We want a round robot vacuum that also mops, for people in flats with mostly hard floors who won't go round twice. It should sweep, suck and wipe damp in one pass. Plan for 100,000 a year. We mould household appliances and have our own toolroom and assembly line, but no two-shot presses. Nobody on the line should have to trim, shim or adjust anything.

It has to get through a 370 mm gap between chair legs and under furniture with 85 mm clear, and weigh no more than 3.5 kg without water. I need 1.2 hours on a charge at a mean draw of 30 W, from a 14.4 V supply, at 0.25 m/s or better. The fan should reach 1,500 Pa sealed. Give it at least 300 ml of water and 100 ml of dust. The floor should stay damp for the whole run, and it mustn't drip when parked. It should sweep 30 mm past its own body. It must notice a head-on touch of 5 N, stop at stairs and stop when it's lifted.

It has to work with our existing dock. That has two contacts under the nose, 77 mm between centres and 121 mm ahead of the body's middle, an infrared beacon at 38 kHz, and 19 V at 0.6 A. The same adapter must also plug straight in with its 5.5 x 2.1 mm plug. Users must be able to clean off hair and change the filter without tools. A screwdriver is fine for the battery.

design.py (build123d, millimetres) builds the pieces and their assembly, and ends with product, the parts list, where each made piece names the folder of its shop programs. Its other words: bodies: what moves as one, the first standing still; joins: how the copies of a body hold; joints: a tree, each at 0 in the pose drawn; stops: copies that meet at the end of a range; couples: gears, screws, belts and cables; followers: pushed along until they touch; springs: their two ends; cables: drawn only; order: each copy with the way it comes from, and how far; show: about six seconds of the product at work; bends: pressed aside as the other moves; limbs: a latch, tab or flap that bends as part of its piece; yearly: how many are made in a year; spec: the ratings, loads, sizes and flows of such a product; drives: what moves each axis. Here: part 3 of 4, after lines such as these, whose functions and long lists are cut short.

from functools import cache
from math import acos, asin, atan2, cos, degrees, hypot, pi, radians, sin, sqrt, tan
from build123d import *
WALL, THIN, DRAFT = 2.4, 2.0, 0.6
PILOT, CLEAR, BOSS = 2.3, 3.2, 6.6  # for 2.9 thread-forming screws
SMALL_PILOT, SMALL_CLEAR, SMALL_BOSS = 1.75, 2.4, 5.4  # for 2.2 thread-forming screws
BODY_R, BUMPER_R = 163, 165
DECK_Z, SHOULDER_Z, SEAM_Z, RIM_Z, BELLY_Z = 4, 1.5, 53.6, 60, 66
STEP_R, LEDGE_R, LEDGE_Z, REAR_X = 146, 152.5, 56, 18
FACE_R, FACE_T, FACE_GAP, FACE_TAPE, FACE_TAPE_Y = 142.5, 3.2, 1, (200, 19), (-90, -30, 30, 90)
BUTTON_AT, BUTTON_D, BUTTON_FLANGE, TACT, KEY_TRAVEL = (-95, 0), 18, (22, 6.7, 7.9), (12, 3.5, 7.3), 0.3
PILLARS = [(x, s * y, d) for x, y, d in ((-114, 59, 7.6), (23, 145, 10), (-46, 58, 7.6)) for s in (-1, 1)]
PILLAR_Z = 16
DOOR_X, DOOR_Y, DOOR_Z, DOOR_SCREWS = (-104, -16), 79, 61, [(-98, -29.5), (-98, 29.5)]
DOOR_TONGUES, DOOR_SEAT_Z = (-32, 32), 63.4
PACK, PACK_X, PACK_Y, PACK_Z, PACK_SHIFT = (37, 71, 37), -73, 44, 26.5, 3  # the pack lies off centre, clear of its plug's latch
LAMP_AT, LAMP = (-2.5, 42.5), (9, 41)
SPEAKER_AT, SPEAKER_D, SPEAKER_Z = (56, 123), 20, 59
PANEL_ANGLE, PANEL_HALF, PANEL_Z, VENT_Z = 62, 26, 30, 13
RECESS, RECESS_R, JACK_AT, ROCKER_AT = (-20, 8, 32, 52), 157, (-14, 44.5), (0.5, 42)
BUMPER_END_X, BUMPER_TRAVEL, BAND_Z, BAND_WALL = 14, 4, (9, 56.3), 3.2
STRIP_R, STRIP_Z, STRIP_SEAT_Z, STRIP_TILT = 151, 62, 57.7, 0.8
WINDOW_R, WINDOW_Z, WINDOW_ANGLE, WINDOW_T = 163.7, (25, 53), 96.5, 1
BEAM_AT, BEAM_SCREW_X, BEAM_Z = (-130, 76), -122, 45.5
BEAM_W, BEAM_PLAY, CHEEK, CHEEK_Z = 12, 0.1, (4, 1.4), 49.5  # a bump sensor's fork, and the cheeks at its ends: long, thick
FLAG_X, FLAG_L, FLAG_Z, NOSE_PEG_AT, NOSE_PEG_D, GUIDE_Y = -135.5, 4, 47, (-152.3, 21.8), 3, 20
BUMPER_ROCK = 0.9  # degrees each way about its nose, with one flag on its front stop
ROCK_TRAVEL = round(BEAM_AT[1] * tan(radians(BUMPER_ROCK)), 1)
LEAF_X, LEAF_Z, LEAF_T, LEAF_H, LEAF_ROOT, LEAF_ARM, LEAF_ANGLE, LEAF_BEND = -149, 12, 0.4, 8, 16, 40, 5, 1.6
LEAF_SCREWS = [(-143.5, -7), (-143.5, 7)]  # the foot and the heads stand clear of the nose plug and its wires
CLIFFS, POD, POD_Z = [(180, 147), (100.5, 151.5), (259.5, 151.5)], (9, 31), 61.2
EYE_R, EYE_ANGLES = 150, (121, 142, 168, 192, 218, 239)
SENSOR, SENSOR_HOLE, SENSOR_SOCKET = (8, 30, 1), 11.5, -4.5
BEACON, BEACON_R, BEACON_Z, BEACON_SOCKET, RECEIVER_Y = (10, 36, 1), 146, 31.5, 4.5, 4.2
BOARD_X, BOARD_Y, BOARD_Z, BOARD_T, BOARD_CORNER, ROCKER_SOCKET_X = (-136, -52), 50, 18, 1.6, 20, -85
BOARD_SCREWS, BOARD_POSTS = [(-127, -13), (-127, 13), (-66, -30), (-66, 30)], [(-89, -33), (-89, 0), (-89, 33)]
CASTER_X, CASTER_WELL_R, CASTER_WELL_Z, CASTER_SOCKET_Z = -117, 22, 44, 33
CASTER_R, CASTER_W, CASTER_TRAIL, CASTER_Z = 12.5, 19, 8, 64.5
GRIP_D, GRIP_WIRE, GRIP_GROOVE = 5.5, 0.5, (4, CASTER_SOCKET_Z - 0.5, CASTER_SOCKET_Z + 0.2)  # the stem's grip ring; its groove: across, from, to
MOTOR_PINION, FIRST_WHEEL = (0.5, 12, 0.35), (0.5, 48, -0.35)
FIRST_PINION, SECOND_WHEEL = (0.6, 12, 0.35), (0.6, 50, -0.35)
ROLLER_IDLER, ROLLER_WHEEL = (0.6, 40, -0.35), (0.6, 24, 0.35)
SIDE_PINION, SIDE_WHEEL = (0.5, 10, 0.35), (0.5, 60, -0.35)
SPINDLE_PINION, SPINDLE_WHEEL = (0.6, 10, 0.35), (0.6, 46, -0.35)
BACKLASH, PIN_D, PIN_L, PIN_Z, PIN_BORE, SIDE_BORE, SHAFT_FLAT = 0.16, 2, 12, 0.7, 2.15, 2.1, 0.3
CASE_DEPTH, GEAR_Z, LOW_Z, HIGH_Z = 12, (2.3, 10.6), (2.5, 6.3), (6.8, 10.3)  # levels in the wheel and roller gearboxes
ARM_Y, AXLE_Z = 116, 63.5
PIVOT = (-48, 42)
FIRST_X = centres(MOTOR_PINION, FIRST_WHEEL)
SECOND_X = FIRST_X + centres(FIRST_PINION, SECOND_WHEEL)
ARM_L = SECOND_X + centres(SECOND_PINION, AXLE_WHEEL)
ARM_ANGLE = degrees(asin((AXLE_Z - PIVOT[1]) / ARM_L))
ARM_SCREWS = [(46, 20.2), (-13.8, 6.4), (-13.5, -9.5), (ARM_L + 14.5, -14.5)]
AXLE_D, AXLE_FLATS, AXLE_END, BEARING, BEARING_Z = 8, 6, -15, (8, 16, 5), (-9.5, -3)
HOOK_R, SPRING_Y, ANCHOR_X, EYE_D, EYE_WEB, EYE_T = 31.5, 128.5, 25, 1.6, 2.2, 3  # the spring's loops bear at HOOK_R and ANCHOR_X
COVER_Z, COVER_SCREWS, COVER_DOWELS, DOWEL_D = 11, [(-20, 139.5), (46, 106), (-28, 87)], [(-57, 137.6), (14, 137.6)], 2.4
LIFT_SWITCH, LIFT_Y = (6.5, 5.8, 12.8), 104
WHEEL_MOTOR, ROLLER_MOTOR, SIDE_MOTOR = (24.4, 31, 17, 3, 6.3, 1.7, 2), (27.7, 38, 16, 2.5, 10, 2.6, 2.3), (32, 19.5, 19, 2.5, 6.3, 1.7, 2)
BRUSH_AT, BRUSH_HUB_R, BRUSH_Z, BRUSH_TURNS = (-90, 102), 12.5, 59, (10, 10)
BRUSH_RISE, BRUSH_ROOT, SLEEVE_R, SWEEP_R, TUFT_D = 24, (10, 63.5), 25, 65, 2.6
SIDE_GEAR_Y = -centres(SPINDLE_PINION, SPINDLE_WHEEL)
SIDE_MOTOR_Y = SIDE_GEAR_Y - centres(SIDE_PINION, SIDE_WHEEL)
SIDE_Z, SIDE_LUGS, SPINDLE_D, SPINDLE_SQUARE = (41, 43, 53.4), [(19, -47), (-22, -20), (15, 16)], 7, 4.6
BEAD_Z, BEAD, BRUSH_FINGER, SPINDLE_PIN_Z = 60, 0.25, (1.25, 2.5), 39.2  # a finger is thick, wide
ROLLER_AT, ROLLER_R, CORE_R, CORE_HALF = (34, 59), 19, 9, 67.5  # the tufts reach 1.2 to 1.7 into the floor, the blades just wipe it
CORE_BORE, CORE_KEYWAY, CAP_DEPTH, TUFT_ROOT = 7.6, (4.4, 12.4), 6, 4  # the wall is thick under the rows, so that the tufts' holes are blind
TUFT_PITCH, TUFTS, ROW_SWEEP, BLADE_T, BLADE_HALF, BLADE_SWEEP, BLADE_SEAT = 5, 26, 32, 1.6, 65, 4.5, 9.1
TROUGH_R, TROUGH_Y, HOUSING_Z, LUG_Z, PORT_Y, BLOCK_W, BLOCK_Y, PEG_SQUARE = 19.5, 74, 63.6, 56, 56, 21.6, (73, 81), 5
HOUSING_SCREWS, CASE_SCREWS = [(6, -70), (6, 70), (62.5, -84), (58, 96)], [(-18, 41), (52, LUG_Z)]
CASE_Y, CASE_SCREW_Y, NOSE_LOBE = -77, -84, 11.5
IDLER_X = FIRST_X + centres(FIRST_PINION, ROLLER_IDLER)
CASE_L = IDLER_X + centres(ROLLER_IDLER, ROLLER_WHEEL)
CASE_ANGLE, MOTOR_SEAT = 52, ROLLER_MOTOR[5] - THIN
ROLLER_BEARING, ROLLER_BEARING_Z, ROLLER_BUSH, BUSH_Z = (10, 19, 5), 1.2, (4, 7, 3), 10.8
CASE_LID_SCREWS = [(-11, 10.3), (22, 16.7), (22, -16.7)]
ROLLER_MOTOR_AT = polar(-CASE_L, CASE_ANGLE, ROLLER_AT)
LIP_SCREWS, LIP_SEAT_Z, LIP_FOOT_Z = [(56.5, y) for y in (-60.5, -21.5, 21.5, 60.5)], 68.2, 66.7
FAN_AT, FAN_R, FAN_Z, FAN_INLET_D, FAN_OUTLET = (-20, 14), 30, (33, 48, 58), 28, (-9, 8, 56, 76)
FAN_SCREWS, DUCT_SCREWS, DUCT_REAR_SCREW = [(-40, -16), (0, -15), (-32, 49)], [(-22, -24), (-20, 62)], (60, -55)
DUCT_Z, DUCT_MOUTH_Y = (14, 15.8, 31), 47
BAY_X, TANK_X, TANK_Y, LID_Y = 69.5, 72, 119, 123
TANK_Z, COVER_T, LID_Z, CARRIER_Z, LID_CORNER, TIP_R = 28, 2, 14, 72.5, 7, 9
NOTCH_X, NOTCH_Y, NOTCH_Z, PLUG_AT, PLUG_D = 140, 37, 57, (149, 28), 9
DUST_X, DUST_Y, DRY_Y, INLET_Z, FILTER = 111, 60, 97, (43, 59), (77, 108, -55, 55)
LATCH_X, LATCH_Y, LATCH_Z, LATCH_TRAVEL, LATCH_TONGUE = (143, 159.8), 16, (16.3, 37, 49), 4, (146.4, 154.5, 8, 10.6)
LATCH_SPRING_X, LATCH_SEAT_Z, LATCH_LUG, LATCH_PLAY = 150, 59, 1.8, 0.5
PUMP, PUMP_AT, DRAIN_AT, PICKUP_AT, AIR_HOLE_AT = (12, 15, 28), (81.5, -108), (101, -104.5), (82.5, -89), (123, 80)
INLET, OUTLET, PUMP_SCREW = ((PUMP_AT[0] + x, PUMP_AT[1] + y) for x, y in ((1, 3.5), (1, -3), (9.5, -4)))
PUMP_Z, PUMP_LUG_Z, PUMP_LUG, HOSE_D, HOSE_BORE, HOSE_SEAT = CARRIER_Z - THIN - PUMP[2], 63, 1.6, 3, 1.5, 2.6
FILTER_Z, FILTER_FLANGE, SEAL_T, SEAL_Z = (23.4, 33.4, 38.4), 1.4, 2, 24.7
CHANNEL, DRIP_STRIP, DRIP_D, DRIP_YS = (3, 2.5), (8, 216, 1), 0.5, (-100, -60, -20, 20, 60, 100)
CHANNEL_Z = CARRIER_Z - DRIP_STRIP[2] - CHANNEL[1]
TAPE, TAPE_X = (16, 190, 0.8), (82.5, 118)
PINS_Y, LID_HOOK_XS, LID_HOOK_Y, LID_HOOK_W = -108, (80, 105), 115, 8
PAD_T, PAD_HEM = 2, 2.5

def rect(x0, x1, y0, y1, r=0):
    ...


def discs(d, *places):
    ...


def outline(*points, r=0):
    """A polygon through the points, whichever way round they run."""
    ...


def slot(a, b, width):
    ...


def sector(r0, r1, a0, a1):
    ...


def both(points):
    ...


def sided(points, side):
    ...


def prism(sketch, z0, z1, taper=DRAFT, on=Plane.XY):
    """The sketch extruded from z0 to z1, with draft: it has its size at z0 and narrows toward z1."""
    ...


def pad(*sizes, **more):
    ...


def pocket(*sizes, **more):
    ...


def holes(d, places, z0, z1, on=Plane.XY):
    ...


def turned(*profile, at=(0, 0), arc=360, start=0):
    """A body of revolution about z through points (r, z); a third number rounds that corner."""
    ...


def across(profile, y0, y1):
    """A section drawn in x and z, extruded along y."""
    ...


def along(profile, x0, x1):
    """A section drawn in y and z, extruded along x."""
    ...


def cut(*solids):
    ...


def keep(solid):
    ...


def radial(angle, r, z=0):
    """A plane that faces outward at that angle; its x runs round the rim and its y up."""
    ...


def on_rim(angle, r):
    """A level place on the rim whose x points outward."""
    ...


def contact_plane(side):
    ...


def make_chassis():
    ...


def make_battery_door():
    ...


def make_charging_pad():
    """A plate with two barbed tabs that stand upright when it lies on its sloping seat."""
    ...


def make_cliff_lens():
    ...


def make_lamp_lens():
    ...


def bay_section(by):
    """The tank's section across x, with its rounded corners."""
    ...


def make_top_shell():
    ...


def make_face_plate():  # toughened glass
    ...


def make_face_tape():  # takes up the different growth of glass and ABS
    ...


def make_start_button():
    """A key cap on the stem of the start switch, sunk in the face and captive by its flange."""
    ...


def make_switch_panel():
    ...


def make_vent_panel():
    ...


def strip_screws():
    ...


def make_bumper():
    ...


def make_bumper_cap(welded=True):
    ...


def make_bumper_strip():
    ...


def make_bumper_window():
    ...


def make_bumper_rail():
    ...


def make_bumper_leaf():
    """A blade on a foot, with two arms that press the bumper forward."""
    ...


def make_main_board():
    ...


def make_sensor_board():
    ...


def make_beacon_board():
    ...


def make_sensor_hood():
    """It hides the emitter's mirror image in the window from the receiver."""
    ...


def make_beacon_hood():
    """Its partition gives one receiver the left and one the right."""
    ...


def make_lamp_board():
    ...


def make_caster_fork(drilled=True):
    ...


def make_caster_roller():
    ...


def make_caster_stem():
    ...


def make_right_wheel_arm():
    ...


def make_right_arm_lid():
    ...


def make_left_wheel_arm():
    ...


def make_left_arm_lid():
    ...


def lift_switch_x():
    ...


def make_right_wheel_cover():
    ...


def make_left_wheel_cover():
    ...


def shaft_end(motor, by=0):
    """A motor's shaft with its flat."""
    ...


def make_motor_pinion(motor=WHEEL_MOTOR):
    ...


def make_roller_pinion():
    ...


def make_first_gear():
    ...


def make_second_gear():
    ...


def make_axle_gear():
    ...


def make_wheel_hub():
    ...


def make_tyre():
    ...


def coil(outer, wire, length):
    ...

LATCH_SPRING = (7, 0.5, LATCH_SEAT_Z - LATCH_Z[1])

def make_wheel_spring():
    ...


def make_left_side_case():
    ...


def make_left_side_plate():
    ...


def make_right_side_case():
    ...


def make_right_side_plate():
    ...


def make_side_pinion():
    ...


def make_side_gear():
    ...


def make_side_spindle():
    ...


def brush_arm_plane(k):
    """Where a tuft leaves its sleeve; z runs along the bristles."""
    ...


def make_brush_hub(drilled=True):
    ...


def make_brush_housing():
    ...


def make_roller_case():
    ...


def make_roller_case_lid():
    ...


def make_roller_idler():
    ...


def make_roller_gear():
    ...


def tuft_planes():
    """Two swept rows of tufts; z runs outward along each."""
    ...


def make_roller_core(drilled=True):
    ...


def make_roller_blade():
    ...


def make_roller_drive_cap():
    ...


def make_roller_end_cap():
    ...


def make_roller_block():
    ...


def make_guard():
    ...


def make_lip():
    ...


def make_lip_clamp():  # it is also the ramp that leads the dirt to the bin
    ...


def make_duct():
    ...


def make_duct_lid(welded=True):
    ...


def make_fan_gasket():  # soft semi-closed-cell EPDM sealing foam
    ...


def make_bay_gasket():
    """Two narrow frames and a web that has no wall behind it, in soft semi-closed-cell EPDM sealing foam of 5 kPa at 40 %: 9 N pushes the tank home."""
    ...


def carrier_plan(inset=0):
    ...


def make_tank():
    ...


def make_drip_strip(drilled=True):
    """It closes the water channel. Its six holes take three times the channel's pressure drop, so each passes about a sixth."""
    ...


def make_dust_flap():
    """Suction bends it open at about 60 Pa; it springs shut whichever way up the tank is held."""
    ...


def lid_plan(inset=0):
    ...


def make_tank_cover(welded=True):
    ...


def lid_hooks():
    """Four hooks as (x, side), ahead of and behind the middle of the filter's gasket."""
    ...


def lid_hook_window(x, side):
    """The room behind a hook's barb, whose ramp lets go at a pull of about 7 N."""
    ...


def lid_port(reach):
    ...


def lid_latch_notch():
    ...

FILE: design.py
@cache
def make_tank_lid():
    rim, floor, y = TANK_Z - COVER_T, LID_Z + THIN, LID_HOOK_Y
    x0, x1, y0, y1 = FILTER
    with BuildPart() as part:
        pad(lid_plan(), rim, LID_Z)
        keep(along(bay_section(0), 0, 200))
        cut(prism(lid_plan(1.7), rim, floor) & along(bay_section(-THIN), 0, 200))
        # wall of the clean air room, ribs on the filter frame and four hooks
        add(prism(rect(TANK_X + 1, x1 + 3.8, y0 - 3.8, y1 + 3.8), floor, SEAL_Z) - prism(rect(TANK_X - 5, x1 + 2, y0 - 2, y1 + 2), rim, floor))
        for s in (-1, 1):
            pad(rect((x0 + x1) / 2 - 0.8, (x0 + x1) / 2 + 0.8, s * (y1 - 5), s * (y1 + 3)), floor, SEAL_Z - FILTER_FLANGE)
        for x, s in lid_hooks():
            hook = [(y - 1.7, floor), (y - 0.3, floor), (y - 0.1, TANK_Z - 0.1), (y + 0.8, TANK_Z + 0.5), (y + 0.78, TANK_Z + 1.2), (y - 0.4, TANK_Z + 3.7), (y - 1.4, TANK_Z + 3.7)]
            add(along(outline(*((s * a, z) for a, z in hook)), 60, 125) & prism(rect(x - LID_HOOK_W / 2, x + LID_HOOK_W / 2, -120, 120), floor, 35))
            cut(lid_hook_window(x, s))
        cut(lid_port(60), lid_latch_notch())
        pocket(rect(LATCH_TONGUE[0] - 0.2, LATCH_TONGUE[1] + 0.2, -LATCH_TONGUE[2] - 0.2, LATCH_TONGUE[2] + 0.2), LID_Z, floor, 0)
    return part.part


@cache
def make_latch():
    (x0, x1), (z0, z1, z2), (t0, t1, half, tip) = LATCH_X, LATCH_Z, LATCH_TONGUE
    frame, part_x = rect(-LATCH_Y, LATCH_Y, z0, z1, 1), x1 - THIN
    with BuildPart() as part:
        pad(frame, part_x, x0, on=Plane.YZ)
        pad(frame, part_x, BODY_R + 1, on=Plane.YZ)
        pad(rect(-LATCH_Y + 0.1, LATCH_Y - 0.1, z1 - 1.5, z2, 1), part_x, x1, 0, on=Plane.YZ)
        for s in (-1, 1):  # lugs that stop under the cover, and a fence for the spring
            pad(rect(s * (LATCH_Y - 1), s * (LATCH_Y + LATCH_LUG), TANK_Z, TANK_Z + 2.5), part_x, x0 + 1, on=Plane.YZ)
            pad(rect(s * (LATCH_SPRING[0] / 2 + 0.2), s * (LATCH_SPRING[0] / 2 + 1.8), z1 - 1, z1 + 3), part_x, x0 + 2, on=Plane.YZ)
        tongue = across(outline((t0, z0 + 1), (t0, LID_Z + 1), (t1 - 0.8, tip), (t1 - 0.3, tip), (t1, tip + 0.5), (t1, z0 + 1)), -half, half)  # a blade with three ribs that ramp at 31 degrees from inside the lid
        add(tongue & along(rect(-half, half, tip, z1), t1 - THIN, t1))
        for y in (1 - half, 0, half - 1):
            add(tongue & prism(rect(y - 1, y + 1, tip - 1, z1), t1 - THIN, t0, on=Plane.YZ))
        pocket(rect(2.2 - LATCH_Y, LATCH_Y - 2.2, z0 + 2.2, z1 - 2.2, 1), BODY_R + 1, x0 + THIN, on=Plane.YZ)
    return part.part


def make_latch_spring():
    return coil(*LATCH_SPRING)


def filter_plan(inset):
    x0, x1, y0, y1 = FILTER
    return rect(x0 + inset, x1 - inset, y0 + inset, y1 - inset, 2)


@cache
def make_filter_frame():
    z = SEAL_Z
    with BuildPart() as part:
        pad(filter_plan(-1.7), z - FILTER_FLANGE, z, 0)
        pad(filter_plan(0.15), z, FILTER_Z[2] + 1.4)
        pocket(filter_plan(1.5), z - FILTER_FLANGE, FILTER_Z[2])
        pad(rect(FILTER[1] - 0.6, FILTER[1] + 0.9, -10, 10), z - FILTER_FLANGE, LID_Z + THIN + 1.5)  # a tab to lift it out by
        with BuildSketch() as grid:
            with Locations(((FILTER[0] + FILTER[1]) / 2, 0)), GridLocations(6.6, 6.6, 4, 15):
                Rectangle(5, 5)
        pocket(grid.sketch, FILTER_Z[2], FILTER_Z[2] + 2, 0)
    return part.part


@cache
def make_filter_foam():  # larger than its frame, so that no air passes it by
    with BuildPart() as part:
        pad(filter_plan(1.2), 0, FILTER_Z[2] - FILTER_Z[1], 0)
    return part.part


@cache
def make_filter_gasket():  # soft semi-closed-cell EPDM sealing foam of 5 kPa at 40 %, under the filter's flange and the wall of the clean air room
    _, x1, y0, y1 = FILTER
    with BuildPart() as part:
        pad(rect(TANK_X + 1.9, x1 + 3.8, y0 - 3.8, y1 + 3.8, 1) - filter_plan(0), 0, SEAL_T, 0)
    return part.part


@cache
def make_fill_plug():
    r = PLUG_D / 2
    with BuildPart() as part:
        add(turned((0, 0.2), (r - 1.8, 0.2), (r - 1.7, -4.5), (r - 0.4, -4.5), (r + 0.3, -2.6), (r + 0.3, 0), (r + 2, 0), (r + 2, 2.2, 0.8), (0, 2.2)))
        pad(slot((0, 0), (0, -11), 5), 1, 2.2, 0)
    return part.part


@cache
def make_pad_backing():
    with BuildPart() as part:
        pad(carrier_plan(0.3), 0, PAD_T, 0)
    return part.part


@cache
def make_pad_pile():
    with BuildPart() as part:
        pad(carrier_plan(PAD_HEM), 0, PAD_T, 0)
    return part.part


# Bought parts

SCREW_HEADS = {2.2: (4.2, 1.8), 2.5: (5, 2.1), 2.9: (5.5, 2.4), 3: (5.6, 2.4)}


@cache
def make_screw(d, length):
    """A pan head with a cross recess: ISO 7045, or thread-forming with a point."""
    (head, high), point = SCREW_HEADS[d], 0.8 * d if d in (2.2, 2.9) else 0.12 * d
    with BuildPart() as part:
        add(turned((0, -length), (d / 2 - point / 2, -length), (d / 2, point - length), (d / 2, 0), (head / 2, 0), (head / 2, 0.55 * high), (0.32 * head, high), (0, high)))
        pocket(rect(-0.45 * d, 0.45 * d, -0.3, 0.3) + rect(-0.3, 0.3, -0.45 * d, 0.45 * d), high, 0.4 * high, 0)
    return part.part


@cache
def make_pin(d, length, knurl=()):
    r, c = d / 2, d / 10
    with BuildPart() as part:
        add(turned((0, 0), (r - c, 0), (r, c), (r, length - c), (r - c, length), (0, length)))
        if knurl:
            pocket(Sketch() + [Rot(0, 0, 30 * k) * outline((r - 0.2, 0), (r + 0.1, -0.25), (r + 0.1, 0.25)) for k in range(12)], *knurl, 0)
    return part.part


@cache
def make_ring(bearing, outer):
    """One ring of a sealed ball bearing."""
    bore, outside, width = bearing
    with BuildPart() as part:
        pad(discs(outside) - discs(bore + 2.8) if outer else discs(bore + 2.6) - discs(bore), 0, width, 0)
    return part.part


def make_clip():
    """An open ring of spring wire, which closes in its groove as the caster is pulled out by hand, at about 20 N."""
    with BuildPart() as part:
        with BuildSketch(Plane.XZ):
            add(discs(GRIP_WIRE, ((GRIP_D - GRIP_WIRE) / 2, GRIP_WIRE / 2)))
        revolve(axis=Axis.Z, revolution_arc=300)
    return part.part


@cache
def make_bush():
    bore, outside, long = ROLLER_BUSH
    with BuildPart() as part:
        pad(discs(outside) - discs(bore), 0, long, 0)
    return part.part


def motor_threads(motor):
    return [{"male": False, "d": motor[3], "pitch": 0.5 if motor[3] == 3 else 0.45, "from": [0, y, 0], "to": [0, y, -4.5]} for y in (-motor[2] / 2, motor[2] / 2)]


@cache
def make_motor(motor, encoder=0):
    can, length, pitch, thread, boss, high, shaft = motor
    with BuildPart() as part:
        add(turned((0, -length), (can / 2, -length), (can / 2, 0, 0.8), (boss / 2, 0), (boss / 2, high), (0, high)))
        if encoder:
            pad(discs(can - 1.5), -length, -length - encoder, 0)
            pad(rect(-6, 6, -can / 2 - 2.8, -9), -length - 1, -length - encoder, 0)
        else:
            pad(discs(7) + [rect(-1, 1, y - 0.3, y + 0.3) for y in (-9, 9)], -length, -length - 2, 0)
        holes(shaft + 0.06, [(0, 0)], -12, high)
        holes(thread, both([(0, pitch / 2)]), -4.5, 0)
    return part.part


@cache
def make_rotor(motor, reach):
    with BuildPart() as part:
        pad(discs(motor[6]), -11.9, motor[5] + 0.2, 0)
        pad(shaft_end(motor), motor[5] + 0.2, reach, 0)
    return part.part


@cache
def make_fan():
    z0, z1, z2 = FAN_Z
    x0, x1, y0, y1 = FAN_OUTLET
    volute = lambda by: discs(2 * (FAN_R - by), FAN_AT) + rect(x0 - 2 + by, x1 + 2 - by, FAN_AT[1], y1 + 2 - by, 3)
    with BuildPart() as part:
        pad(volute(0), z0, z1, 0)
        pad(Sketch() + [slot(p, FAN_AT, 8) for p in FAN_SCREWS], z1 - THIN, z1, 0)
        pad(discs(30, FAN_AT), z1, z2, 0)
        pocket(volute(1.5), z0 + 1.5, z1 - 1.5, 0)
        pocket(discs(FAN_INLET_D - 2, FAN_AT) + rect(*FAN_OUTLET, 2), z0, z0 + 1.5, 0)
        holes(3.06, [FAN_AT], z1 - 2, z2 - 2)
        holes(CLEAR, FAN_SCREWS, z1 - THIN, z1)
    return part.part


@cache
def make_impeller():
    z0, z1, z2 = FAN_Z
    with BuildPart() as part:
        pad(discs(50), z1 - 3.5, z1 - 2.3, 0)
        pad(discs(3), z1 - 5, z2 - 2.1, 0)
        pad(Sketch() + [Rot(0, 0, 40 * k) * Pos(8, -8) * sector(18, 19, 20, 80) for k in range(9)] & discs(50), z0 + 3, z1 - 3.5, 0)
    return part.part


def make_pack():
    """Four 18650 cells in a sleeve."""
    wide, long, high = PACK
    with BuildPart() as part:
        add(across(rect(-wide / 2, wide / 2, 0, high, 9), -long / 2, long / 2))
    return part.part


def make_speaker():
    r = SPEAKER_D / 2
    with BuildPart() as part:
        add(turned((0, -4.5), (5, -4.5), (5.5, -3), (r, -2.5), (r, 0), (r - 1.5, 0), (3, -1.5), (0, -1)))
    return part.part


def panel_body(wide, high, depth, bezel):
    """A snap-in body behind a bezel, for a panel of 1.6."""
    pad(rect(-bezel[0] / 2, bezel[0] / 2, -bezel[1] / 2, bezel[1] / 2, 0.8), 0, bezel[2], 0)
    pad(rect(-wide / 2, wide / 2, -high / 2, high / 2), 0, -depth, 0)
    for s in (-1, 1):
        add(along(outline((s * high / 2, -1.65), (s * (high / 2 + 0.5), -1.65), (s * high / 2, -6)), -2, 2))
        pad(rect(-1.5, 1.5, s * 2.7, s * 3.3), -depth, -depth - 3.5, 0)


def make_rocker_switch():
    with BuildPart() as part:
        panel_body(8.4, 13.2, 10.5, (10.5, 15, 1.6))
        pocket(rect(-3.5, 3.5, -5.9, 5.9), -3.5, 2, 0)
        cut(along(discs(1.7), -4, 4))
    return part.part


def make_rocker():
    with BuildPart() as part:
        add(along(outline((-5.2, -1), (5.2, -1), (5.2, 2), (0, 2.6), (-5.2, 4.4)), -3.35, 3.35))
        add(along(discs(1.6), -3.9, 3.9))
    return part.part


def make_jack():
    """For a plug of 5.5 x 2.1."""
    with BuildPart() as part:
        panel_body(9, 9, 11, (11, 11, 2))
        pocket(discs(6) - discs(2), 2, -8, 0)
    return part.part


def make_tact_switch():
    size, high, _ = TACT
    with BuildPart() as part:
        pad(rect(-size / 2, size / 2, -size / 2, size / 2, 0.6), 0, -high, 0)
        pad(Sketch() + [rect(-7.5, 7.5, y - 0.5, y + 0.5) for y in (-2.5, 2.5)], 0, -0.3, 0)
        holes(7.1, [(0, 0)], -high, -1.5)
    return part.part


def make_tact_stem():
    _, high, top = TACT
    with BuildPart() as part:
        pad(discs(7), -2, -high - 0.8, 0)
        pad(rect(-1.9, 1.9, -1.9, 1.9), -high - 0.8, -top, 0)
    return part.part


@cache
def make_beam_sensor():
    x, y = BEAM_SCREW_X - BEAM_AT[0], BEAM_W / 2
    with BuildPart() as part:
        pad(rect(-2.7, 2.7, -y, y) + slot((1, 0), (x, 0), 7), -THIN, 0, 0)
        pad(rect(-2.7, 2.7, -y, -1.6) + rect(-2.7, 2.7, 1.6, y), 0, 6, 0)
        holes(CLEAR, [(x, 0)], -THIN, 0)
    return part.part


@cache
def make_lift_switch():
    high, thick, long = LIFT_SWITCH
    with BuildPart() as part:
        pad(rect(0, high, -thick / 2, thick / 2), 0, long, 0)
        for z in (6, 11):
            pad(rect(high, high + 3, -0.45, 0.45), z, z + 0.5, 0)
        cut(along(rect(-1.5, 1.5, 8.3, 9.7), 0, 3))
    return part.part


@cache
def make_lift_button():
    with BuildPart() as part:
        add(along(rect(-1.45, 1.45, 8.35, 9.65), -0.4, 2.9))
    return part.part


def make_pump():
    wide, long, high = PUMP
    with BuildPart() as part:
        pad(Pos(*PUMP_AT) * rect(-wide / 2, wide / 2, -long / 2, long / 2), PUMP_Z, PUMP_Z + high, 0)
        pad(slot(PUMP_SCREW, (PUMP_AT[0], PUMP_SCREW[1]), SMALL_BOSS), PUMP_LUG_Z - PUMP_LUG, PUMP_LUG_Z, 0)
        pad(discs(2, INLET, OUTLET), PUMP_Z, PUMP_Z - 4.5, 0)
        holes(1.2, [INLET, OUTLET], PUMP_Z - 4.5, PUMP_Z + 2)
        holes(SMALL_CLEAR, [PUMP_SCREW], PUMP_LUG_Z - PUMP_LUG, PUMP_LUG_Z)
    return part.part


def make_hose(start, end, crown, depth):
    """An arch from a nozzle of the pump to another place."""
    with BuildPart() as part:
        with BuildLine():
            FilletPolyline((*start, PUMP_Z - 0.5), (*start, crown), (*end, crown), (*end, depth), radius=7)
        with BuildSketch(Plane.XY.offset(PUMP_Z - 0.5)):
            add(discs(HOSE_D, start) - discs(HOSE_BORE, start))
        sweep()
    return part.part


def make_vent_membrane():
    with BuildPart() as part:
        pad(discs(7), 0, -0.3, 0)
    return part.part


def contact_block(wall, flange):
    """A two-pole block that straddles a notch in a wall."""
    pad(rect(0, wall, -5, 5), 0, 6, 0)
    pad(rect(-flange, 0, -6.2, 6.2) + rect(wall, wall + flange, -6.2, 6.2), 0, 6, 0)


def make_spring_pins():
    with BuildPart() as part:
        contact_block(3, 0.6)
        add(along(discs(1.6, (-2.5, 3), (2.5, 3)), 3, 4.5))
    return part.part


def make_pin_target():
    with BuildPart() as part:
        contact_block(2.3, 0.6)
    return part.part


def make_hepa():
    x0, x1, y0, y1 = FILTER
    z0, z1, _ = FILTER_Z
    count = 26
    ys = [y0 + 3 + (y1 - y0 - 6) * k / (2 * count) for k in range(2 * count + 1)]
    pleats = [(y, z0 + 0.2 + (z1 - z0 - 1.6) * (k % 2)) for k, y in enumerate(ys)]
    with BuildPart() as part:
        pad(filter_plan(1.6) - filter_plan(3.2), z0, z1, 0)
        add(along(outline(*pleats, *((y, z + 1.2) for y, z in pleats[::-1])), x0 + 2.8, x1 - 2.8))
    return part.part


@cache
def make_hook_tape():
    with BuildPart() as part:
        pad(rect(-TAPE[0] / 2, TAPE[0] / 2, -TAPE[1] / 2, TAPE[1] / 2), -TAPE[2], 0, 0)
    return part.part


@cache
def make_tuft(root, length, spread, strands):
    d = TUFT_D + 0.07
    with BuildPart() as part:
        pad(discs(d), -root, 0.3, 0)
        for k in range(strands):
            centre = k == 6
            add(Rot(0, 0, 360 * k / min(strands, 6)) * Pos(0 if centre else 0.33 * d, 0, 0) * Rot(0, 0 if centre else spread, 0) * prism(discs(0.8), 0, length, 0))
    return part.part


# Places

DOWN = Rot(180, 0, 0)  # a screw driven from the lid's side
SIDES = (-1, 1)


def arm_at(side, x=0, y=0, z=0):
    frame = Plane((PIVOT[0], side * ARM_Y, PIVOT[1]), x_dir=(cos(radians(ARM_ANGLE)), 0, sin(radians(ARM_ANGLE))), z_dir=(0, side, 0))
    return frame.location * Pos(x, -side * y, z)


def case_at(x=0, y=0, z=0):
    frame = Plane((ROLLER_MOTOR_AT[0], CASE_Y, ROLLER_MOTOR_AT[1]), x_dir=(cos(radians(CASE_ANGLE)), 0, sin(radians(CASE_ANGLE))), z_dir=(0, -1, 0))
    return frame.location * Pos(x, y, z)


def side_at(side, x=0, y=0, z=0):
    return Pos(BRUSH_AT[0] + x, side * (BRUSH_AT[1] + y), z)


def side_turn(side, ratio):
    return Rot(0, 0, side * 90 + ratio * (BRUSH_TURNS[side > 0] - side * 90))


def panel_at(x, z):
    return radial(-PANEL_ANGLE, RECESS_R).location * Pos(x, z)


def point(place):
    return [round(v, 3) for v in place.position]


def heading(place, way=(0, 0, 1)):
    return [round(v, 5) for v in (place * Pos(*way)).position - place.position]


def ratio(driven, driver):
    return -driven[1] / driver[1]


SIDE_RATIOS = (1, ratio(SPINDLE_WHEEL, SPINDLE_PINION), ratio(SPINDLE_WHEEL, SPINDLE_PINION) * ratio(SIDE_WHEEL, SIDE_PINION))
ROLLER_TURN = 360 / ROLLER_WHEEL[1]
ROLLER = Pos(ROLLER_AT[0], 0, ROLLER_AT[1]) * Rot(0, -CASE_ANGLE - ROLLER_TURN, 0)
ROLLER_END = Plane((ROLLER_AT[0], CORE_HALF, ROLLER_AT[1]), x_dir=(-1, 0, 0), z_dir=(0, 1, 0)).location
EYES = [radial(a, EYE_R - SENSOR[2] / 2, SEAM_Z - SENSOR[1] / 2 - 0.1).location for a in EYE_ANGLES]
NOSE_EYE = radial(180, BEACON_R - BEACON[2] / 2, BEACON_Z).location * Rot(0, 0, 90)

CASTER_AXLE = Pos(CASTER_X + CASTER_TRAIL, 0, CASTER_Z) * Rot(90, 0, 0)
SPRING_Z = PIVOT[1] - HOOK_R
HERE = Location()

if __name__ == "__main__":
    long_screw, short_screw, small_screw = make_screw(2.9, 9.5), make_screw(2.9, 8), make_screw(2.2, 6.5)
    side_tuft = make_tuft(6.8, (SWEEP_R - SLEEVE_R) / cos(radians(BRUSH_RISE)), 3, 7)
    roller_tuft = make_tuft(TUFT_ROOT - 0.1, ROLLER_R - CORE_R - 0.1, 7, 6)
    wheel_spring = make_wheel_spring()
    assembly = Compound(children=[
        HERE * make_chassis(),  # Chassis-1
        HERE * make_top_shell(),  # Top shell-1
        HERE * make_face_plate(),  # Face plate-1
        *[Pos(0, y) * make_face_tape() for y in FACE_TAPE_Y],  # Face tape
        Pos(*BUTTON_AT) * make_start_button(),  # Start button-1
        *[Pos(x, y, PILLAR_Z + WALL) * long_screw for x, y, _ in PILLARS],  # Shell screw
        HERE * make_battery_door(),  # Battery door-1
        *[Pos(*p, DOOR_SEAT_Z - 0.4) * long_screw for p in DOOR_SCREWS],  # Door screw
        Pos(PACK_X, PACK_SHIFT, PACK_Z) * make_pack(),  # Battery pack-1
        *[contact_plane(s).location * make_charging_pad() for s in SIDES],  # Charging pad
        radial(-PANEL_ANGLE, 0).location * make_switch_panel(),  # Switch panel-1
        radial(PANEL_ANGLE, 0).location * make_vent_panel(),  # Vent panel-1
        panel_at(*ROCKER_AT) * make_rocker_switch(),  # Power switch-1
        panel_at(*ROCKER_AT) * make_rocker(),  # Rocker-1
        panel_at(*JACK_AT) * make_jack(),  # DC jack-1
        Pos(*SPEAKER_AT, SPEAKER_Z) * make_speaker(),  # Speaker-1
        Pos(0, 0, BOARD_Z) * DOWN * make_main_board(),  # Main board-1
        Pos(*BUTTON_AT, BOARD_Z - BOARD_T) * make_tact_switch(),  # Start switch-1
        Pos(*BUTTON_AT, BOARD_Z - BOARD_T) * make_tact_stem(),  # Start stem-1
        *[Pos(*p, BOARD_Z - BOARD_T) * DOWN * short_screw for p in BOARD_SCREWS],  # Board screw
        *[on_rim(*c) * Pos(0, 0, SEAM_Z - SENSOR[2]) * make_sensor_board() for c in CLIFFS],  # Sensor board
        *[place * make_sensor_board() for place in EYES],  # Sensor board
        *[place * Pos(0, 0, SENSOR[2]) * make_sensor_hood() for place in EYES],  # Sensor hood
        NOSE_EYE * make_beacon_board(),  # Beacon board-1
        NOSE_EYE * Pos(0, 0, BEACON[2]) * make_beacon_hood(),  # Beacon hood-1
        *[on_rim(*c) * Pos(0, s * SENSOR_HOLE, SEAM_Z - SENSOR[2]) * DOWN * small_screw for c in CLIFFS for s in SIDES],  # Sensor screw
        *[on_rim(*c) * Pos(0, 0, POD_Z - WINDOW_T) * make_cliff_lens() for c in CLIFFS],  # Cliff lens
        *[Pos(*p, BELLY_Z - WALL) * make_lamp_lens() for p in both([LAMP_AT])],  # Lamp lens
        *[Pos(LAMP_AT[0], s * LAMP_AT[1], BELLY_Z - WALL - 3) * Rot(0, 0, 90 + 90 * s) * make_lamp_board() for s in SIDES],  # Lamp board
        *[Pos(*p, BEAM_Z) * make_beam_sensor() for p in both([BEAM_AT])],  # Bump sensor
        *[Pos(BEAM_SCREW_X, y, BEAM_Z - THIN) * DOWN * long_screw for _, y in both([BEAM_AT])],  # Bump sensor screw
        HERE * make_bumper(),  # Bumper-1
        HERE * make_bumper_cap(),  # Bumper cap-1
        HERE * make_bumper_strip(),  # Bumper strip-1
        HERE * make_bumper_window(),  # Bumper window-1
        HERE * make_bumper_rail(),  # Bumper rail-1
        *[Pos(*p, STRIP_SEAT_Z) * make_screw(2.2, 9.5) for p in strip_screws()],  # Strip screw
        HERE * make_bumper_leaf(),  # Bumper leaf-1
        *[Pos(*p, LEAF_Z + LEAF_T) * make_screw(2.9, 6.5) for p in LEAF_SCREWS],  # Leaf screw
        Pos(CASTER_X, 0, 0) * make_caster_fork(),  # Caster fork-1
        Pos(CASTER_X, 0, 0) * make_caster_stem(),  # Caster stem-1
        Pos(CASTER_X, 0, GRIP_GROOVE[2] - GRIP_WIRE) * make_clip(),  # Caster clip-1
        CASTER_AXLE * make_caster_roller(),  # Caster roller-1
        CASTER_AXLE * Pos(0, 0, -15) * make_pin(3, 30, (25, 30)),  # Caster pin-1
        HERE * make_right_wheel_cover(),  # Right wheel cover-1
        HERE * make_left_wheel_cover(),  # Left wheel cover-1
        *[Pos(*p, PIVOT[1] - THIN) * DOWN * long_screw for s in SIDES for p in sided(COVER_SCREWS, s)],  # Cover screw
        arm_at(-1) * make_right_wheel_arm(),  # Right wheel arm-1
        arm_at(1) * make_left_wheel_arm(),  # Left wheel arm-1
        arm_at(-1) * make_right_arm_lid(),  # Right arm lid-1
        arm_at(1) * make_left_arm_lid(),  # Left arm lid-1
        *[arm_at(s, *p, CASE_DEPTH + THIN) * small_screw for s in SIDES for p in ARM_SCREWS],  # Lid screw
        *[case_at(*p, CASE_DEPTH + THIN) * small_screw for p in CASE_LID_SCREWS],  # Lid screw
        *[arm_at(s) * Rot(0, 0, 90 + 90 * s) * make_motor(WHEEL_MOTOR, 6) for s in SIDES],  # Wheel motor
        *[arm_at(s) * make_rotor(WHEEL_MOTOR, 7) for s in SIDES],  # Wheel rotor
        *[arm_at(s, *p, THIN) * make_screw(3, 5) for s in SIDES for p in both([(0, WHEEL_MOTOR[2] / 2)])],  # Wheel motor screw
        *[arm_at(s) * make_motor_pinion() for s in SIDES],  # Motor pinion
        *[place * make_first_gear() for place in (arm_at(-1, FIRST_X), arm_at(1, FIRST_X), case_at(FIRST_X))],  # First gear
        *[arm_at(s, SECOND_X) * make_second_gear() for s in SIDES],  # Second gear
        *[arm_at(s, x, 0, PIN_Z) * make_pin(PIN_D, PIN_L) for s in SIDES for x in (FIRST_X, SECOND_X)],  # Gear pin
        *[case_at(x, 0, PIN_Z) * make_pin(PIN_D, PIN_L) for x in (FIRST_X, IDLER_X)],  # Gear pin
        *[arm_at(s, ARM_L) * make_axle_gear() for s in SIDES],  # Axle gear
        *[arm_at(s, ARM_L, 0, z) * make_ring(BEARING, True) for s in SIDES for z in BEARING_Z],  # Bearing outer ring
        *[arm_at(s, ARM_L, 0, z) * make_ring(BEARING, False) for s in SIDES for z in BEARING_Z],  # Bearing inner ring
        *[arm_at(s, ARM_L) * make_wheel_hub() for s in SIDES],  # Wheel hub
        *[arm_at(s, ARM_L) * make_tyre() for s in SIDES],  # Tyre
        *[arm_at(s, ARM_L, 0, AXLE_END - 1.7) * DOWN * long_screw for s in SIDES],  # Wheel screw
        *[Pos(PIVOT[0], s * SPRING_Y, SPRING_Z) * Rot(0, 90, 0) * wheel_spring for s in SIDES],  # Wheel spring
        *[Pos(lift_switch_x(), s * LIFT_Y, COVER_Z) * make_lift_switch() for s in SIDES],  # Lift switch
        *[Pos(lift_switch_x(), s * LIFT_Y, COVER_Z) * make_lift_button() for s in SIDES],  # Lift button
        side_at(-1) * make_right_side_case(),  # Right side case-1
        side_at(1) * make_left_side_case(),  # Left side case-1
        side_at(-1) * make_right_side_plate(),  # Right side plate-1
        side_at(1) * make_left_side_plate(),  # Left side plate-1
        *[side_at(s, *p, SIDE_Z[0]) * DOWN * make_screw(2.9, 13) for s in SIDES for p in SIDE_LUGS],  # Side case screw
        *[side_at(s, 0, SIDE_MOTOR_Y, SIDE_Z[0]) * Rot(0, 0, 90) * make_motor(SIDE_MOTOR) for s in SIDES],  # Side motor
        *[side_at(s, 0, SIDE_MOTOR_Y, SIDE_Z[0]) * side_turn(s, SIDE_RATIOS[2]) * make_rotor(SIDE_MOTOR, 6.5) for s in SIDES],  # Side rotor
        *[side_at(s, k * SIDE_MOTOR[2] / 2, SIDE_MOTOR_Y, SIDE_Z[1]) * make_screw(2.5, 5) for s in SIDES for k in SIDES],  # Motor screw
        *[case_at(*p, THIN) * make_screw(2.5, 5) for p in both([(0, ROLLER_MOTOR[2] / 2)])],  # Motor screw
        *[side_at(s, 0, SIDE_MOTOR_Y) * side_turn(s, SIDE_RATIOS[2]) * make_side_pinion() for s in SIDES],  # Side pinion
        *[side_at(s, 0, SIDE_GEAR_Y) * side_turn(s, SIDE_RATIOS[1]) * make_side_gear() for s in SIDES],  # Side gear
        *[side_at(s, 0, SIDE_GEAR_Y, SIDE_Z[0] + 1.1) * make_pin(PIN_D, PIN_L) for s in SIDES],  # Gear pin
        *[side_at(s, z=SPINDLE_PIN_Z) * make_pin(PIN_D, PIN_L) for s in SIDES],  # Gear pin
        *[side_at(s) * side_turn(s, 1) * make_side_spindle() for s in SIDES],  # Side spindle
        *[side_at(s) * side_turn(s, 1) * make_brush_hub() for s in SIDES],  # Brush hub
        *[side_at(s) * side_turn(s, 1) * brush_arm_plane(k).location * side_tuft for s in SIDES for k in range(3)],  # Side tuft
        HERE * make_brush_housing(),  # Brush housing-1
        *[Pos(*p, LUG_Z - WALL) * DOWN * long_screw for p in HOUSING_SCREWS],  # Housing screw
        case_at() * make_roller_case(),  # Roller case-1
        case_at() * make_roller_case_lid(),  # Roller case lid-1
        *[Pos(x, CASE_SCREW_Y, z - WALL - 0.05) * DOWN * long_screw for x, z in CASE_SCREWS],  # Case screw
        case_at(z=-MOTOR_SEAT) * make_motor(ROLLER_MOTOR),  # Roller motor-1
        case_at(z=-MOTOR_SEAT) * make_rotor(ROLLER_MOTOR, 8),  # Roller rotor-1
        case_at() * make_roller_pinion(),  # Roller pinion-1
        case_at(IDLER_X) * make_roller_idler(),  # Roller idler-1
        case_at(CASE_L) * Rot(0, 0, ROLLER_TURN) * make_roller_gear(),  # Roller gear-1
        case_at(CASE_L, 0, ROLLER_BEARING_Z) * make_ring(ROLLER_BEARING, True),  # Roller bearing outer ring-1
        case_at(CASE_L, 0, ROLLER_BEARING_Z) * make_ring(ROLLER_BEARING, False),  # Roller bearing inner ring-1
        case_at(CASE_L, 0, BUSH_Z) * make_bush(),  # Roller bush-1
        ROLLER * make_roller_core(),  # Roller core-1
        *[ROLLER * Rot(0, a, 0) * make_roller_blade() for a in (0, 180)],  # Roller blade
        *[ROLLER * plane.location * roller_tuft for plane in tuft_planes()],  # Roller tuft
        ROLLER * Pos(0, -CORE_HALF) * Rot(90, 0, 0) * make_roller_drive_cap(),  # Roller drive cap-1
        ROLLER * Pos(0, CORE_HALF) * Rot(-90, 0, 0) * make_roller_end_cap(),  # Roller end cap-1
        ROLLER_END * Pos(0, 0, -1.6) * make_pin(3, 14, (0, 6)),  # Roller pin-1
        ROLLER_END * Pos(0, 0, BLOCK_Y[0] - CORE_HALF) * make_roller_block(),  # Roller block-1
        HERE * make_guard(),  # Guard-1
        HERE * make_lip(),  # Lip-1
        HERE * make_lip_clamp(),  # Lip clamp-1
        *[Pos(*p, LIP_SEAT_Z) * small_screw for p in LIP_SCREWS],  # Lip screw
        HERE * make_fan(),  # Fan-1
        Pos(*FAN_AT) * make_impeller(),  # Impeller-1
        *[Pos(*p, FAN_Z[1] - THIN) * DOWN * long_screw for p in FAN_SCREWS],  # Fan screw
        Pos(0, 0, DUCT_Z[2]) * make_fan_gasket(),  # Fan gasket-1
        HERE * make_duct(),  # Duct-1
        HERE * make_duct_lid(),  # Duct lid-1
        *[Pos(*p, DUCT_Z[2] - 1.8) * DOWN * short_screw for p in (*DUCT_SCREWS, DUCT_REAR_SCREW)],  # Duct screw
        Plane.YZ.offset(BAY_X).location * make_bay_gasket(),  # Bay gasket-1
        Pos(BAY_X - 2.6, PINS_Y, TANK_Z) * make_spring_pins(),  # Pump pins-1
        HERE * make_tank(),  # Tank-1
        HERE * make_tank_cover(),  # Tank cover-1
        HERE * make_tank_lid(),  # Tank lid-1
        HERE * make_latch(),  # Latch-1
        Pos(LATCH_SPRING_X, 0, LATCH_Z[1]) * make_latch_spring(),  # Latch spring-1
        HERE * make_filter_frame(),  # Filter frame-1
        Pos(0, 0, FILTER_Z[1]) * make_filter_foam(),  # Filter foam-1
        HERE * make_hepa(),  # HEPA filter-1
        Pos(*PLUG_AT, NOTCH_Z) * make_fill_plug(),  # Fill plug-1
        Pos(0, 0, TANK_Z - COVER_T - SEAL_T) * make_filter_gasket(),  # Filter gasket-1
        HERE * make_pump(),  # Pump-1
        Pos(*PUMP_SCREW, PUMP_LUG_Z - PUMP_LUG) * DOWN * small_screw,  # Pump screw-1
        HERE * make_hose(INLET, PICKUP_AT, LID_Z + 4.3, CARRIER_Z - 3.5),  # Inlet hose-1
        HERE * make_hose(OUTLET, DRAIN_AT, TANK_Z + 2, CHANNEL_Z - 1.7),  # Outlet hose-1
        Pos(DRAIN_AT[0], 0, CARRIER_Z - DRIP_STRIP[2]) * make_drip_strip(),  # Drip strip-1
        HERE * make_dust_flap(),  # Dust flap-1
        Pos(*AIR_HOLE_AT, TANK_Z - COVER_T) * make_vent_membrane(),  # Vent membrane-1
        Pos(TANK_X, PINS_Y, TANK_Z) * make_pin_target(),  # Pump contacts-1
        *[Pos(x, 0, CARRIER_Z) * make_hook_tape() for x in TAPE_X],  # Hook tape
        Pos(0, 0, CARRIER_Z) * make_pad_backing(),  # Pad backing-1
        Pos(0, 0, CARRIER_Z + PAD_T) * make_pad_pile(),  # Pad pile-1
    ])


def made(material, finish, **more):
    return {"material": material, "finish": finish, **more}


def bought(name, finish=None, material=None, grams=None, **more):
    given = {"finish": finish, "material": material, "grams": grams}
    return {"bought": name, **{key: value for key, value in given.items() if value}, **more}


def copies(name, *numbers):
    return [f"{name}-{n}" for n in numbers]


def put(names, way, travel, **more):
    return {"put": names if isinstance(names, list) else [names], "from": list(way), "travel": travel, **more}


def hinge(name, on, moves, place, **more):
    return {"name": name, "type": "hinge", "on": on, "moves": moves, "at": point(place), "axis": heading(place), **more}


def mesh(follows, drive, driven, driver, between):
    return {"follows": follows, "drive": drive, "ratio": ratio(driven, driver), "between": between}


BLACK, GLOSS, YELLOW, GREY, SMOKE, WHITE = "#1d1d1f plastic", "#121214 plastic", "#f7b500 plastic", "#b4b4b0 plastic", "#3c434e clear", "#ecebe4 plastic"
ABOVE, BELOW = (0, 0, 1), (0, 0, -1)
POM = "acetal (POM)"
HANDS = ((1, -1, "right"), (2, 1, "left"))
WHEEL_MOTOR_NAME, SIDE_MOTOR_NAME, ROLLER_MOTOR_NAME = "DC motor 370 12 V 1.5 W 4800 rpm with magnetic encoder", "DC motor 500 12 V 1 W 4700 rpm", "DC motor 385 14.4 V 8 W 9600 rpm"
FAN_NAME, LIFT_NAME, ROCKER_NAME = "brushless blower fan motor 14.4 V 20 W 18000 rpm 1800 Pa with driver", "microswitch 30 V 0.1 A", "rocker switch KCD11 6 A"
TACT_NAME = "tactile switch 12 x 12 x 7.3, 50 mA"

pieces = {
    **{name: made("ABS", BLACK) for name in ("Chassis", "Top shell", "Battery door", "Switch panel", "Vent panel", "Bumper", "Bumper strip", "Right wheel cover", "Left wheel cover", "Wheel hub",
                                             "Right side plate", "Left side plate", "Brush housing", "Lip clamp", "Sensor hood", "Beacon hood")},
    **{name: made("ABS", GLOSS) for name in ("Right wheel arm", "Left wheel arm", "Right arm lid", "Left arm lid")},
    **{name: made("PA6", GLOSS) for name in ("Roller case", "Roller case lid")},
    **{name: made(POM, BLACK) for name in ("Right side case", "Left side case")},
    **{name: made("ABS", YELLOW) for name in ("Guard", "Roller core", "Roller drive cap", "Roller end cap")},
    **{name: made("ABS", GREY) for name in ("Duct", "Start button")},
    **{name: made(POM, WHITE) for name in ("First gear", "Axle gear", "Side gear", "Roller gear")},
    **{name: made("PA6", "#e4dcb8 plastic") for name in ("Motor pinion", "Roller pinion", "Side pinion", "Second gear", "Side spindle", "Roller idler")},
    **{name: made("PC", SMOKE) for name in ("Tank", "Tank lid", "Drip strip")},
    **{name: made("rubber NR", "black rubber") for name in ("Bumper rail", "Roller blade")},
    **{name: made("foam", "black foam") for name in ("Fan gasket", "Bay gasket", "Filter foam", "Filter gasket")},
    **{name: made("FR4", "green") for name in ("Main board", "Sensor board", "Beacon board")},
    **{name: made("spring steel", "steel") for name in ("Wheel spring",)},
    "Lamp board": made("FR4", "black"),
    "Latch spring": made("stainless steel 304", "stainless steel"),
    "Bumper cap": made("ABS", GLOSS, set=True),
    "Duct lid": made("ABS", GREY, set=True),
    "Tank cover": made("PC", SMOKE, set=True),
    "Dust flap": made("rubber NR", "black rubber"),
    "Bumper window": made("PC", "#202024 plastic"),
    "Bumper leaf": made("stainless spring steel 301", "stainless steel", flexible=True),
    "Charging pad": made("brass C260", "nickel"),
    "Cliff lens": made("PC", "#2a2a30 plastic"),
    "Lamp lens": made("PC", "#63666b clear"),
    "Caster fork": made(POM, BLACK),
    "Caster roller": made("PA6", GLOSS),
    "Caster stem": made("cold-heading steel C10C", "zinc steel"),
    "Tyre": made("rubber NR", "#5c5f63 rubber"),
    "Brush hub": made("PP", YELLOW),
    "Roller block": made(POM, YELLOW),
    "Lip": made("silicone", "black rubber"),
    "Latch": made("ABS", "#f59a00 plastic"),
    "Filter frame": made("PP", GREY),
    "Fill plug": made("silicone", "#27505c rubber"),
    "Pad backing": made("fabric", "#c4e6fa fabric"),
    "Pad pile": made("fabric", "#7fd0f2 fabric"),
}
for name, piece in pieces.items():
    piece["folder"] = name.lower().replace(" ", "_")
pieces.update({
    **{f"{name} screw": bought("TAPPING 2.9x9.5", "blackened steel") for name in ("Shell", "Door", "Bump sensor", "Cover", "Wheel", "Housing", "Case", "Fan")},
    **{f"{name} screw": bought("TAPPING 2.9x8") for name in ("Board", "Duct")},
    **{f"{name} screw": bought("TAPPING 2.2x6.5", "blackened steel") for name in ("Sensor", "Lid", "Lip", "Pump")},
    "Side case screw": bought("TAPPING 2.9x13"),
    "Leaf screw": bought("TAPPING 2.9x6.5"),
    "Strip screw": bought("TAPPING 2.2x9.5", "blackened steel"),
    "Wheel motor screw": bought("ISO7045 M3x5"),  # both sizes of motor screw have a dry nylon patch and are driven to 0.12 N m: liquid thread locker would craze the ABS
    "Motor screw": bought("ISO7045 M2.5x5"),
    "Gear pin": bought("ISO2338 2x12"),
    "Caster pin": bought("steel pin 3 x 30, knurled at one end", "zinc steel", "steel"),
    "Roller pin": bought("steel pin 3 x 14, knurled at one end", "zinc steel", "steel"),
    "Caster clip": bought("round wire grip ring 5.5 x 0.5 for a caster stem", "steel", "spring steel", flexible=True),
    "Bearing outer ring": bought("BEARING 688"),
    "Bearing inner ring": bought("BEARING 688"),
    "Roller bearing outer ring": bought("BEARING 6800"),  # sealed on both sides
    "Roller bearing inner ring": bought("BEARING 6800"),
    "Roller bush": bought("oil-filled sintered bronze bush 4 x 7 x 3", "bronze", "sintered bronze"),
    "Face plate": bought("toughened glass disc 285 x 3.2, black back", GLOSS, "glass"),
    "Face tape": bought("double-sided acrylic foam tape 19 x 0.8", "black foam", "foam", 2.2),
    "Battery pack": bought("lithium-ion battery pack 4S 18650 14.4 V 3500 mAh with protection and thermistor", "#1f62c4 plastic", "PVC", 210),
    "Power switch": bought(ROCKER_NAME, BLACK, "PA6", 2),
    "Rocker": bought(ROCKER_NAME, BLACK, "PA6", 0.4),
    "Start switch": bought(TACT_NAME, BLACK, "PA6", 1.2),
    "Start stem": bought(TACT_NAME, YELLOW, POM, 0.2),
    "DC jack": bought("snap-in DC socket 5.5 x 2.1, 24 V 2 A", BLACK, "PA6", 2),
    "Speaker": bought("speaker 20 mm 8 ohm 1 W", "steel", "steel", 4),
    "Bump sensor": bought("slotted optical switch 3.3 V", BLACK, "PC", 1),
    "Wheel motor": bought(WHEEL_MOTOR_NAME, "zinc steel", "steel", 62, threads=motor_threads(WHEEL_MOTOR)),
    "Wheel rotor": bought(WHEEL_MOTOR_NAME, "steel", "steel"),
    "Side motor": bought(SIDE_MOTOR_NAME, "zinc steel", "steel", 48, threads=motor_threads(SIDE_MOTOR)),
    "Side rotor": bought(SIDE_MOTOR_NAME, "steel", "steel"),
    "Roller motor": bought(ROLLER_MOTOR_NAME, "zinc steel", "steel", 85, threads=motor_threads(ROLLER_MOTOR)),
    "Roller rotor": bought(ROLLER_MOTOR_NAME, "steel", "steel"),
    "Fan": bought(FAN_NAME, BLACK, "PBT-GF30", 100),
    "Impeller": bought(FAN_NAME, WHITE, "PBT-GF30", 12),
    "Lift switch": bought(LIFT_NAME, BLACK, "PBT-GF30", 0.6),
    "Lift button": bought(LIFT_NAME, "red plastic", POM, 0.05),
    "Pump": bought("peristaltic water pump 5 V 0.5 W 6 ml/min", WHITE, "PA6", 14),  # its rollers shut the line when it stands, so the tank can't siphon
    **{f"{name} hose": bought("silicone hose 1.5 x 3", "white rubber", "silicone", tube=HOSE_D) for name in ("Inlet", "Outlet")},
    "Vent membrane": bought("self-adhesive vent membrane 7 mm, watertight", "white fabric", "fabric", 0.02),
    "Pump pins": bought("spring-pin connector 2-pole 1 A, stroke 2 mm", BLACK, "PA6", 0.6),
    "Pump contacts": bought("contact pad block 2-pole 1 A", BLACK, "PA6", 0.5),
    "HEPA filter": bought("pleated HEPA filter element 107 x 28 x 10 with foam edge", "white paper", "card", 6),
    "Hook tape": bought("self-adhesive hook tape 16 mm", "black fabric", "PA6", 1),
    "Side tuft": bought("nylon bristle tuft 2.6 x 47", "#8d8a84 plastic", "PA6", 0.2, flexible=True),
    "Roller tuft": bought("nylon bristle tuft 2.6 x 14", BLACK, "PA6", 0.05, flexible=True),
})

ROLLER_TUFTS, FACE_TAPES = copies("Roller tuft", *range(1, 2 * TUFTS + 1)), copies("Face tape", 1, 2, 3, 4)
bodies = {
    "body": ["Chassis-1"],
    "bumper": ["Bumper-1", "Bumper cap-1", "Bumper strip-1", "Bumper window-1", "Bumper rail-1", *copies("Strip screw", *range(1, 7))],
    "rocker": ["Rocker-1"],
    "start key": ["Start stem-1", "Start button-1"],
    "caster": ["Caster fork-1", "Caster stem-1", "Caster clip-1", "Caster pin-1"],
    "caster roller": ["Caster roller-1"],
    "roller": ["Roller core-1", "Roller drive cap-1", "Roller end cap-1", "Roller pin-1", "Roller gear-1", "Roller bearing inner ring-1", *copies("Roller blade", 1, 2), *ROLLER_TUFTS],
    "roller idler": ["Roller idler-1"],
    "roller first gear": ["First gear-3"],
    "roller rotor": ["Roller rotor-1", "Roller pinion-1"],
    "impeller": ["Impeller-1"],
    "tank": ["Tank-1", "Tank cover-1", "Tank lid-1", "Latch spring-1", "Filter frame-1", "Filter foam-1", "HEPA filter-1", "Filter gasket-1", "Fill plug-1",
             "Pump-1", "Pump screw-1", "Inlet hose-1", "Outlet hose-1", "Drip strip-1", "Dust flap-1", "Vent membrane-1", "Pump contacts-1", *copies("Hook tape", 1, 2)],
    "latch": ["Latch-1"],
    "pad": ["Pad backing-1", "Pad pile-1"],
}
joins = [
    *([name, other, "glue"] for name in FACE_TAPES for other in ("Face plate-1", "Top shell-1")),
    *([f"Sensor hood-{k + 1}", f"Sensor board-{len(CLIFFS) + k + 1}", "glue"] for k in range(len(EYES))), ["Beacon hood-1", "Beacon board-1", "glue"],
    ["Speaker-1", "Chassis-1", "glue"], ["Power switch-1", "Switch panel-1", "snap"], ["DC jack-1", "Switch panel-1", "snap"],
    ["Start switch-1", "Main board-1", "solder"], ["Start button-1", "Start stem-1", "press"],
    *([name, "Chassis-1", "snap"] for name in copies("Charging pad", 1, 2)),  # their barbs are forced through the slots and catch behind the wall
    *([name, "Chassis-1", "glue"] for name in copies("Cliff lens", 1, 2, 3) + copies("Lamp lens", 1, 2) + copies("Lamp board", 1, 2)),
    ["Bumper cap-1", "Bumper-1", "weld"], ["Bumper window-1", "Bumper-1", "glue"], ["Bumper rail-1", "Bumper window-1", "glue"],
    ["Caster stem-1", "Caster fork-1", "press"], ["Caster pin-1", "Caster fork-1", "press"], ["Caster clip-1", "Caster stem-1", "snap"],
    ["Roller pinion-1", "Roller rotor-1", "press"], *([name, "Roller case-1", "press"] for name in ("Roller bearing outer ring-1", *copies("Gear pin", 5, 6))),
    ["Roller bearing inner ring-1", "Roller gear-1", "press"], ["Roller bush-1", "Roller case lid-1", "press"],
    *([name, "Roller core-1", "glue"] for name in ("Roller drive cap-1", "Roller end cap-1", *copies("Roller blade", 1, 2))),
    *([name, "Roller core-1", "press"] for name in ROLLER_TUFTS), ["Roller pin-1", "Roller end cap-1", "press"], ["Guard-1", "Chassis-1", "snap"],
    ["Duct lid-1", "Duct-1", "weld"], ["Fan gasket-1", "Fan-1", "glue"], ["Bay gasket-1", "Brush housing-1", "glue"],
    ["Tank cover-1", "Tank-1", "weld"], ["Tank lid-1", "Tank cover-1", "snap"], ["Fill plug-1", "Tank-1", "press"], ["Filter gasket-1", "Tank cover-1", "glue"], ["Vent membrane-1", "Tank cover-1", "glue"],
    ["Inlet hose-1", "Pump-1", "press"], ["Inlet hose-1", "Tank cover-1", "press"], ["Outlet hose-1", "Pump-1", "press"], ["Outlet hose-1", "Tank-1", "press"],
    *([name, "Tank-1", "glue"] for name in ("Drip strip-1", "Dust flap-1", *copies("Hook tape", 1, 2))), ["Pad pile-1", "Pad backing-1", "sew"],
]
joints = [
    # a knock on one side rocks the bumper about its nose: that side's flag breaks its beam, and the other stays on its front stop
    {"name": "bumper", "type": "turn-slide", "on": "body", "moves": "bumper", "at": [NOSE_PEG_AT[0], 0, LEDGE_Z], "axis": [1, 0, 0], "about": [0, 0, 1],
     "range": {"slide": [0, BUMPER_TRAVEL], "turn": [-BUMPER_ROCK, BUMPER_ROCK]}, "after": {"bumper.slide": ROCK_TRAVEL}},
    hinge("power", "body", "rocker", panel_at(*ROCKER_AT) * Rot(0, 90, 0), range=[-22, 0], holds_by=["Rocker-1", "Power switch-1"]),
    {"name": "start", "type": "slide", "on": "body", "moves": "start key", "at": [*BUTTON_AT, BOARD_Z - BOARD_T - TACT[1]], "axis": [0, 0, 1], "range": [0, KEY_TRAVEL], "holds_by": "hand"},
    hinge("caster swivel", "body", "caster", Pos(CASTER_X, 0, CASTER_WELL_Z)),
    hinge("caster roll", "caster", "caster roller", CASTER_AXLE),
    hinge("roller", "body", "roller", case_at(CASE_L)),
    hinge("roller idler", "body", "roller idler", case_at(IDLER_X, 0, HIGH_Z[0])),
    hinge("roller first gear", "body", "roller first gear", case_at(FIRST_X, 0, LOW_Z[1])),
    hinge("roller rotor", "body", "roller rotor", case_at()),
    hinge("fan", "body", "impeller", Pos(*FAN_AT, FAN_Z[1])),
    {"name": "tank", "type": "slide", "on": "body", "moves": "tank", "at": [TANK_X, 0, TANK_Z], "axis": [1, 0, 0], "range": [0, 100], "comes_out": True, "after": {"latch": LATCH_TRAVEL}},
    {"name": "latch", "type": "slide", "on": "tank", "moves": "latch", "at": [LATCH_SPRING_X, 0, LATCH_Z[1]], "axis": [0, 0, 1], "range": [0, LATCH_TRAVEL]},
    {"name": "pad", "type": "slide", "on": "tank", "moves": "pad", "at": [TAPE_X[1], 0, CARRIER_Z], "axis": [0, 0, 1], "range": [0, 30], "loose": True},  # it is peeled off its hook tape
]
couples = [
    mesh("roller idler", "roller", ROLLER_WHEEL, ROLLER_IDLER, ["Roller idler-1", "Roller gear-1"]),
    mesh("roller first gear", "roller idler", ROLLER_IDLER, FIRST_PINION, ["First gear-3", "Roller idler-1"]),
    mesh("roller rotor", "roller first gear", FIRST_WHEEL, MOTOR_PINION, ["Roller pinion-1", "First gear-3"]),
]
stops = [
    *({"joint": "bumper.slide", "at": at, "between": ["Bumper strip-1", "Chassis-1"]} for at in (0, BUMPER_TRAVEL)),
    {"joint": "tank", "at": 0, "between": ["Tank-1", "Chassis-1"]},
    {"joint": "latch", "at": 0, "between": ["Latch-1", "Tank cover-1"]}, {"joint": "latch", "at": LATCH_TRAVEL, "between": ["Latch-1", "Tank-1"]},
]
springs = [{"copy": "Latch spring-1", "from": ["latch", [LATCH_SPRING_X, 0, LATCH_Z[1]]], "to": ["tank", [LATCH_SPRING_X, 0, LATCH_SEAT_Z]]}]
drives = [
    {"joint": "roller", "by": ["Roller motor-1", "Roller rotor-1"], "rated": 0.05, "peak": 0.2, "speed": 7200},
    {"joint": "fan", "by": ["Fan-1", "Impeller-1"], "rated": 0.008, "peak": 0.015, "speed": 108000},
]
followers, bends, wheel_steps = [], [["Bumper leaf-1", "Bumper-1"]], []
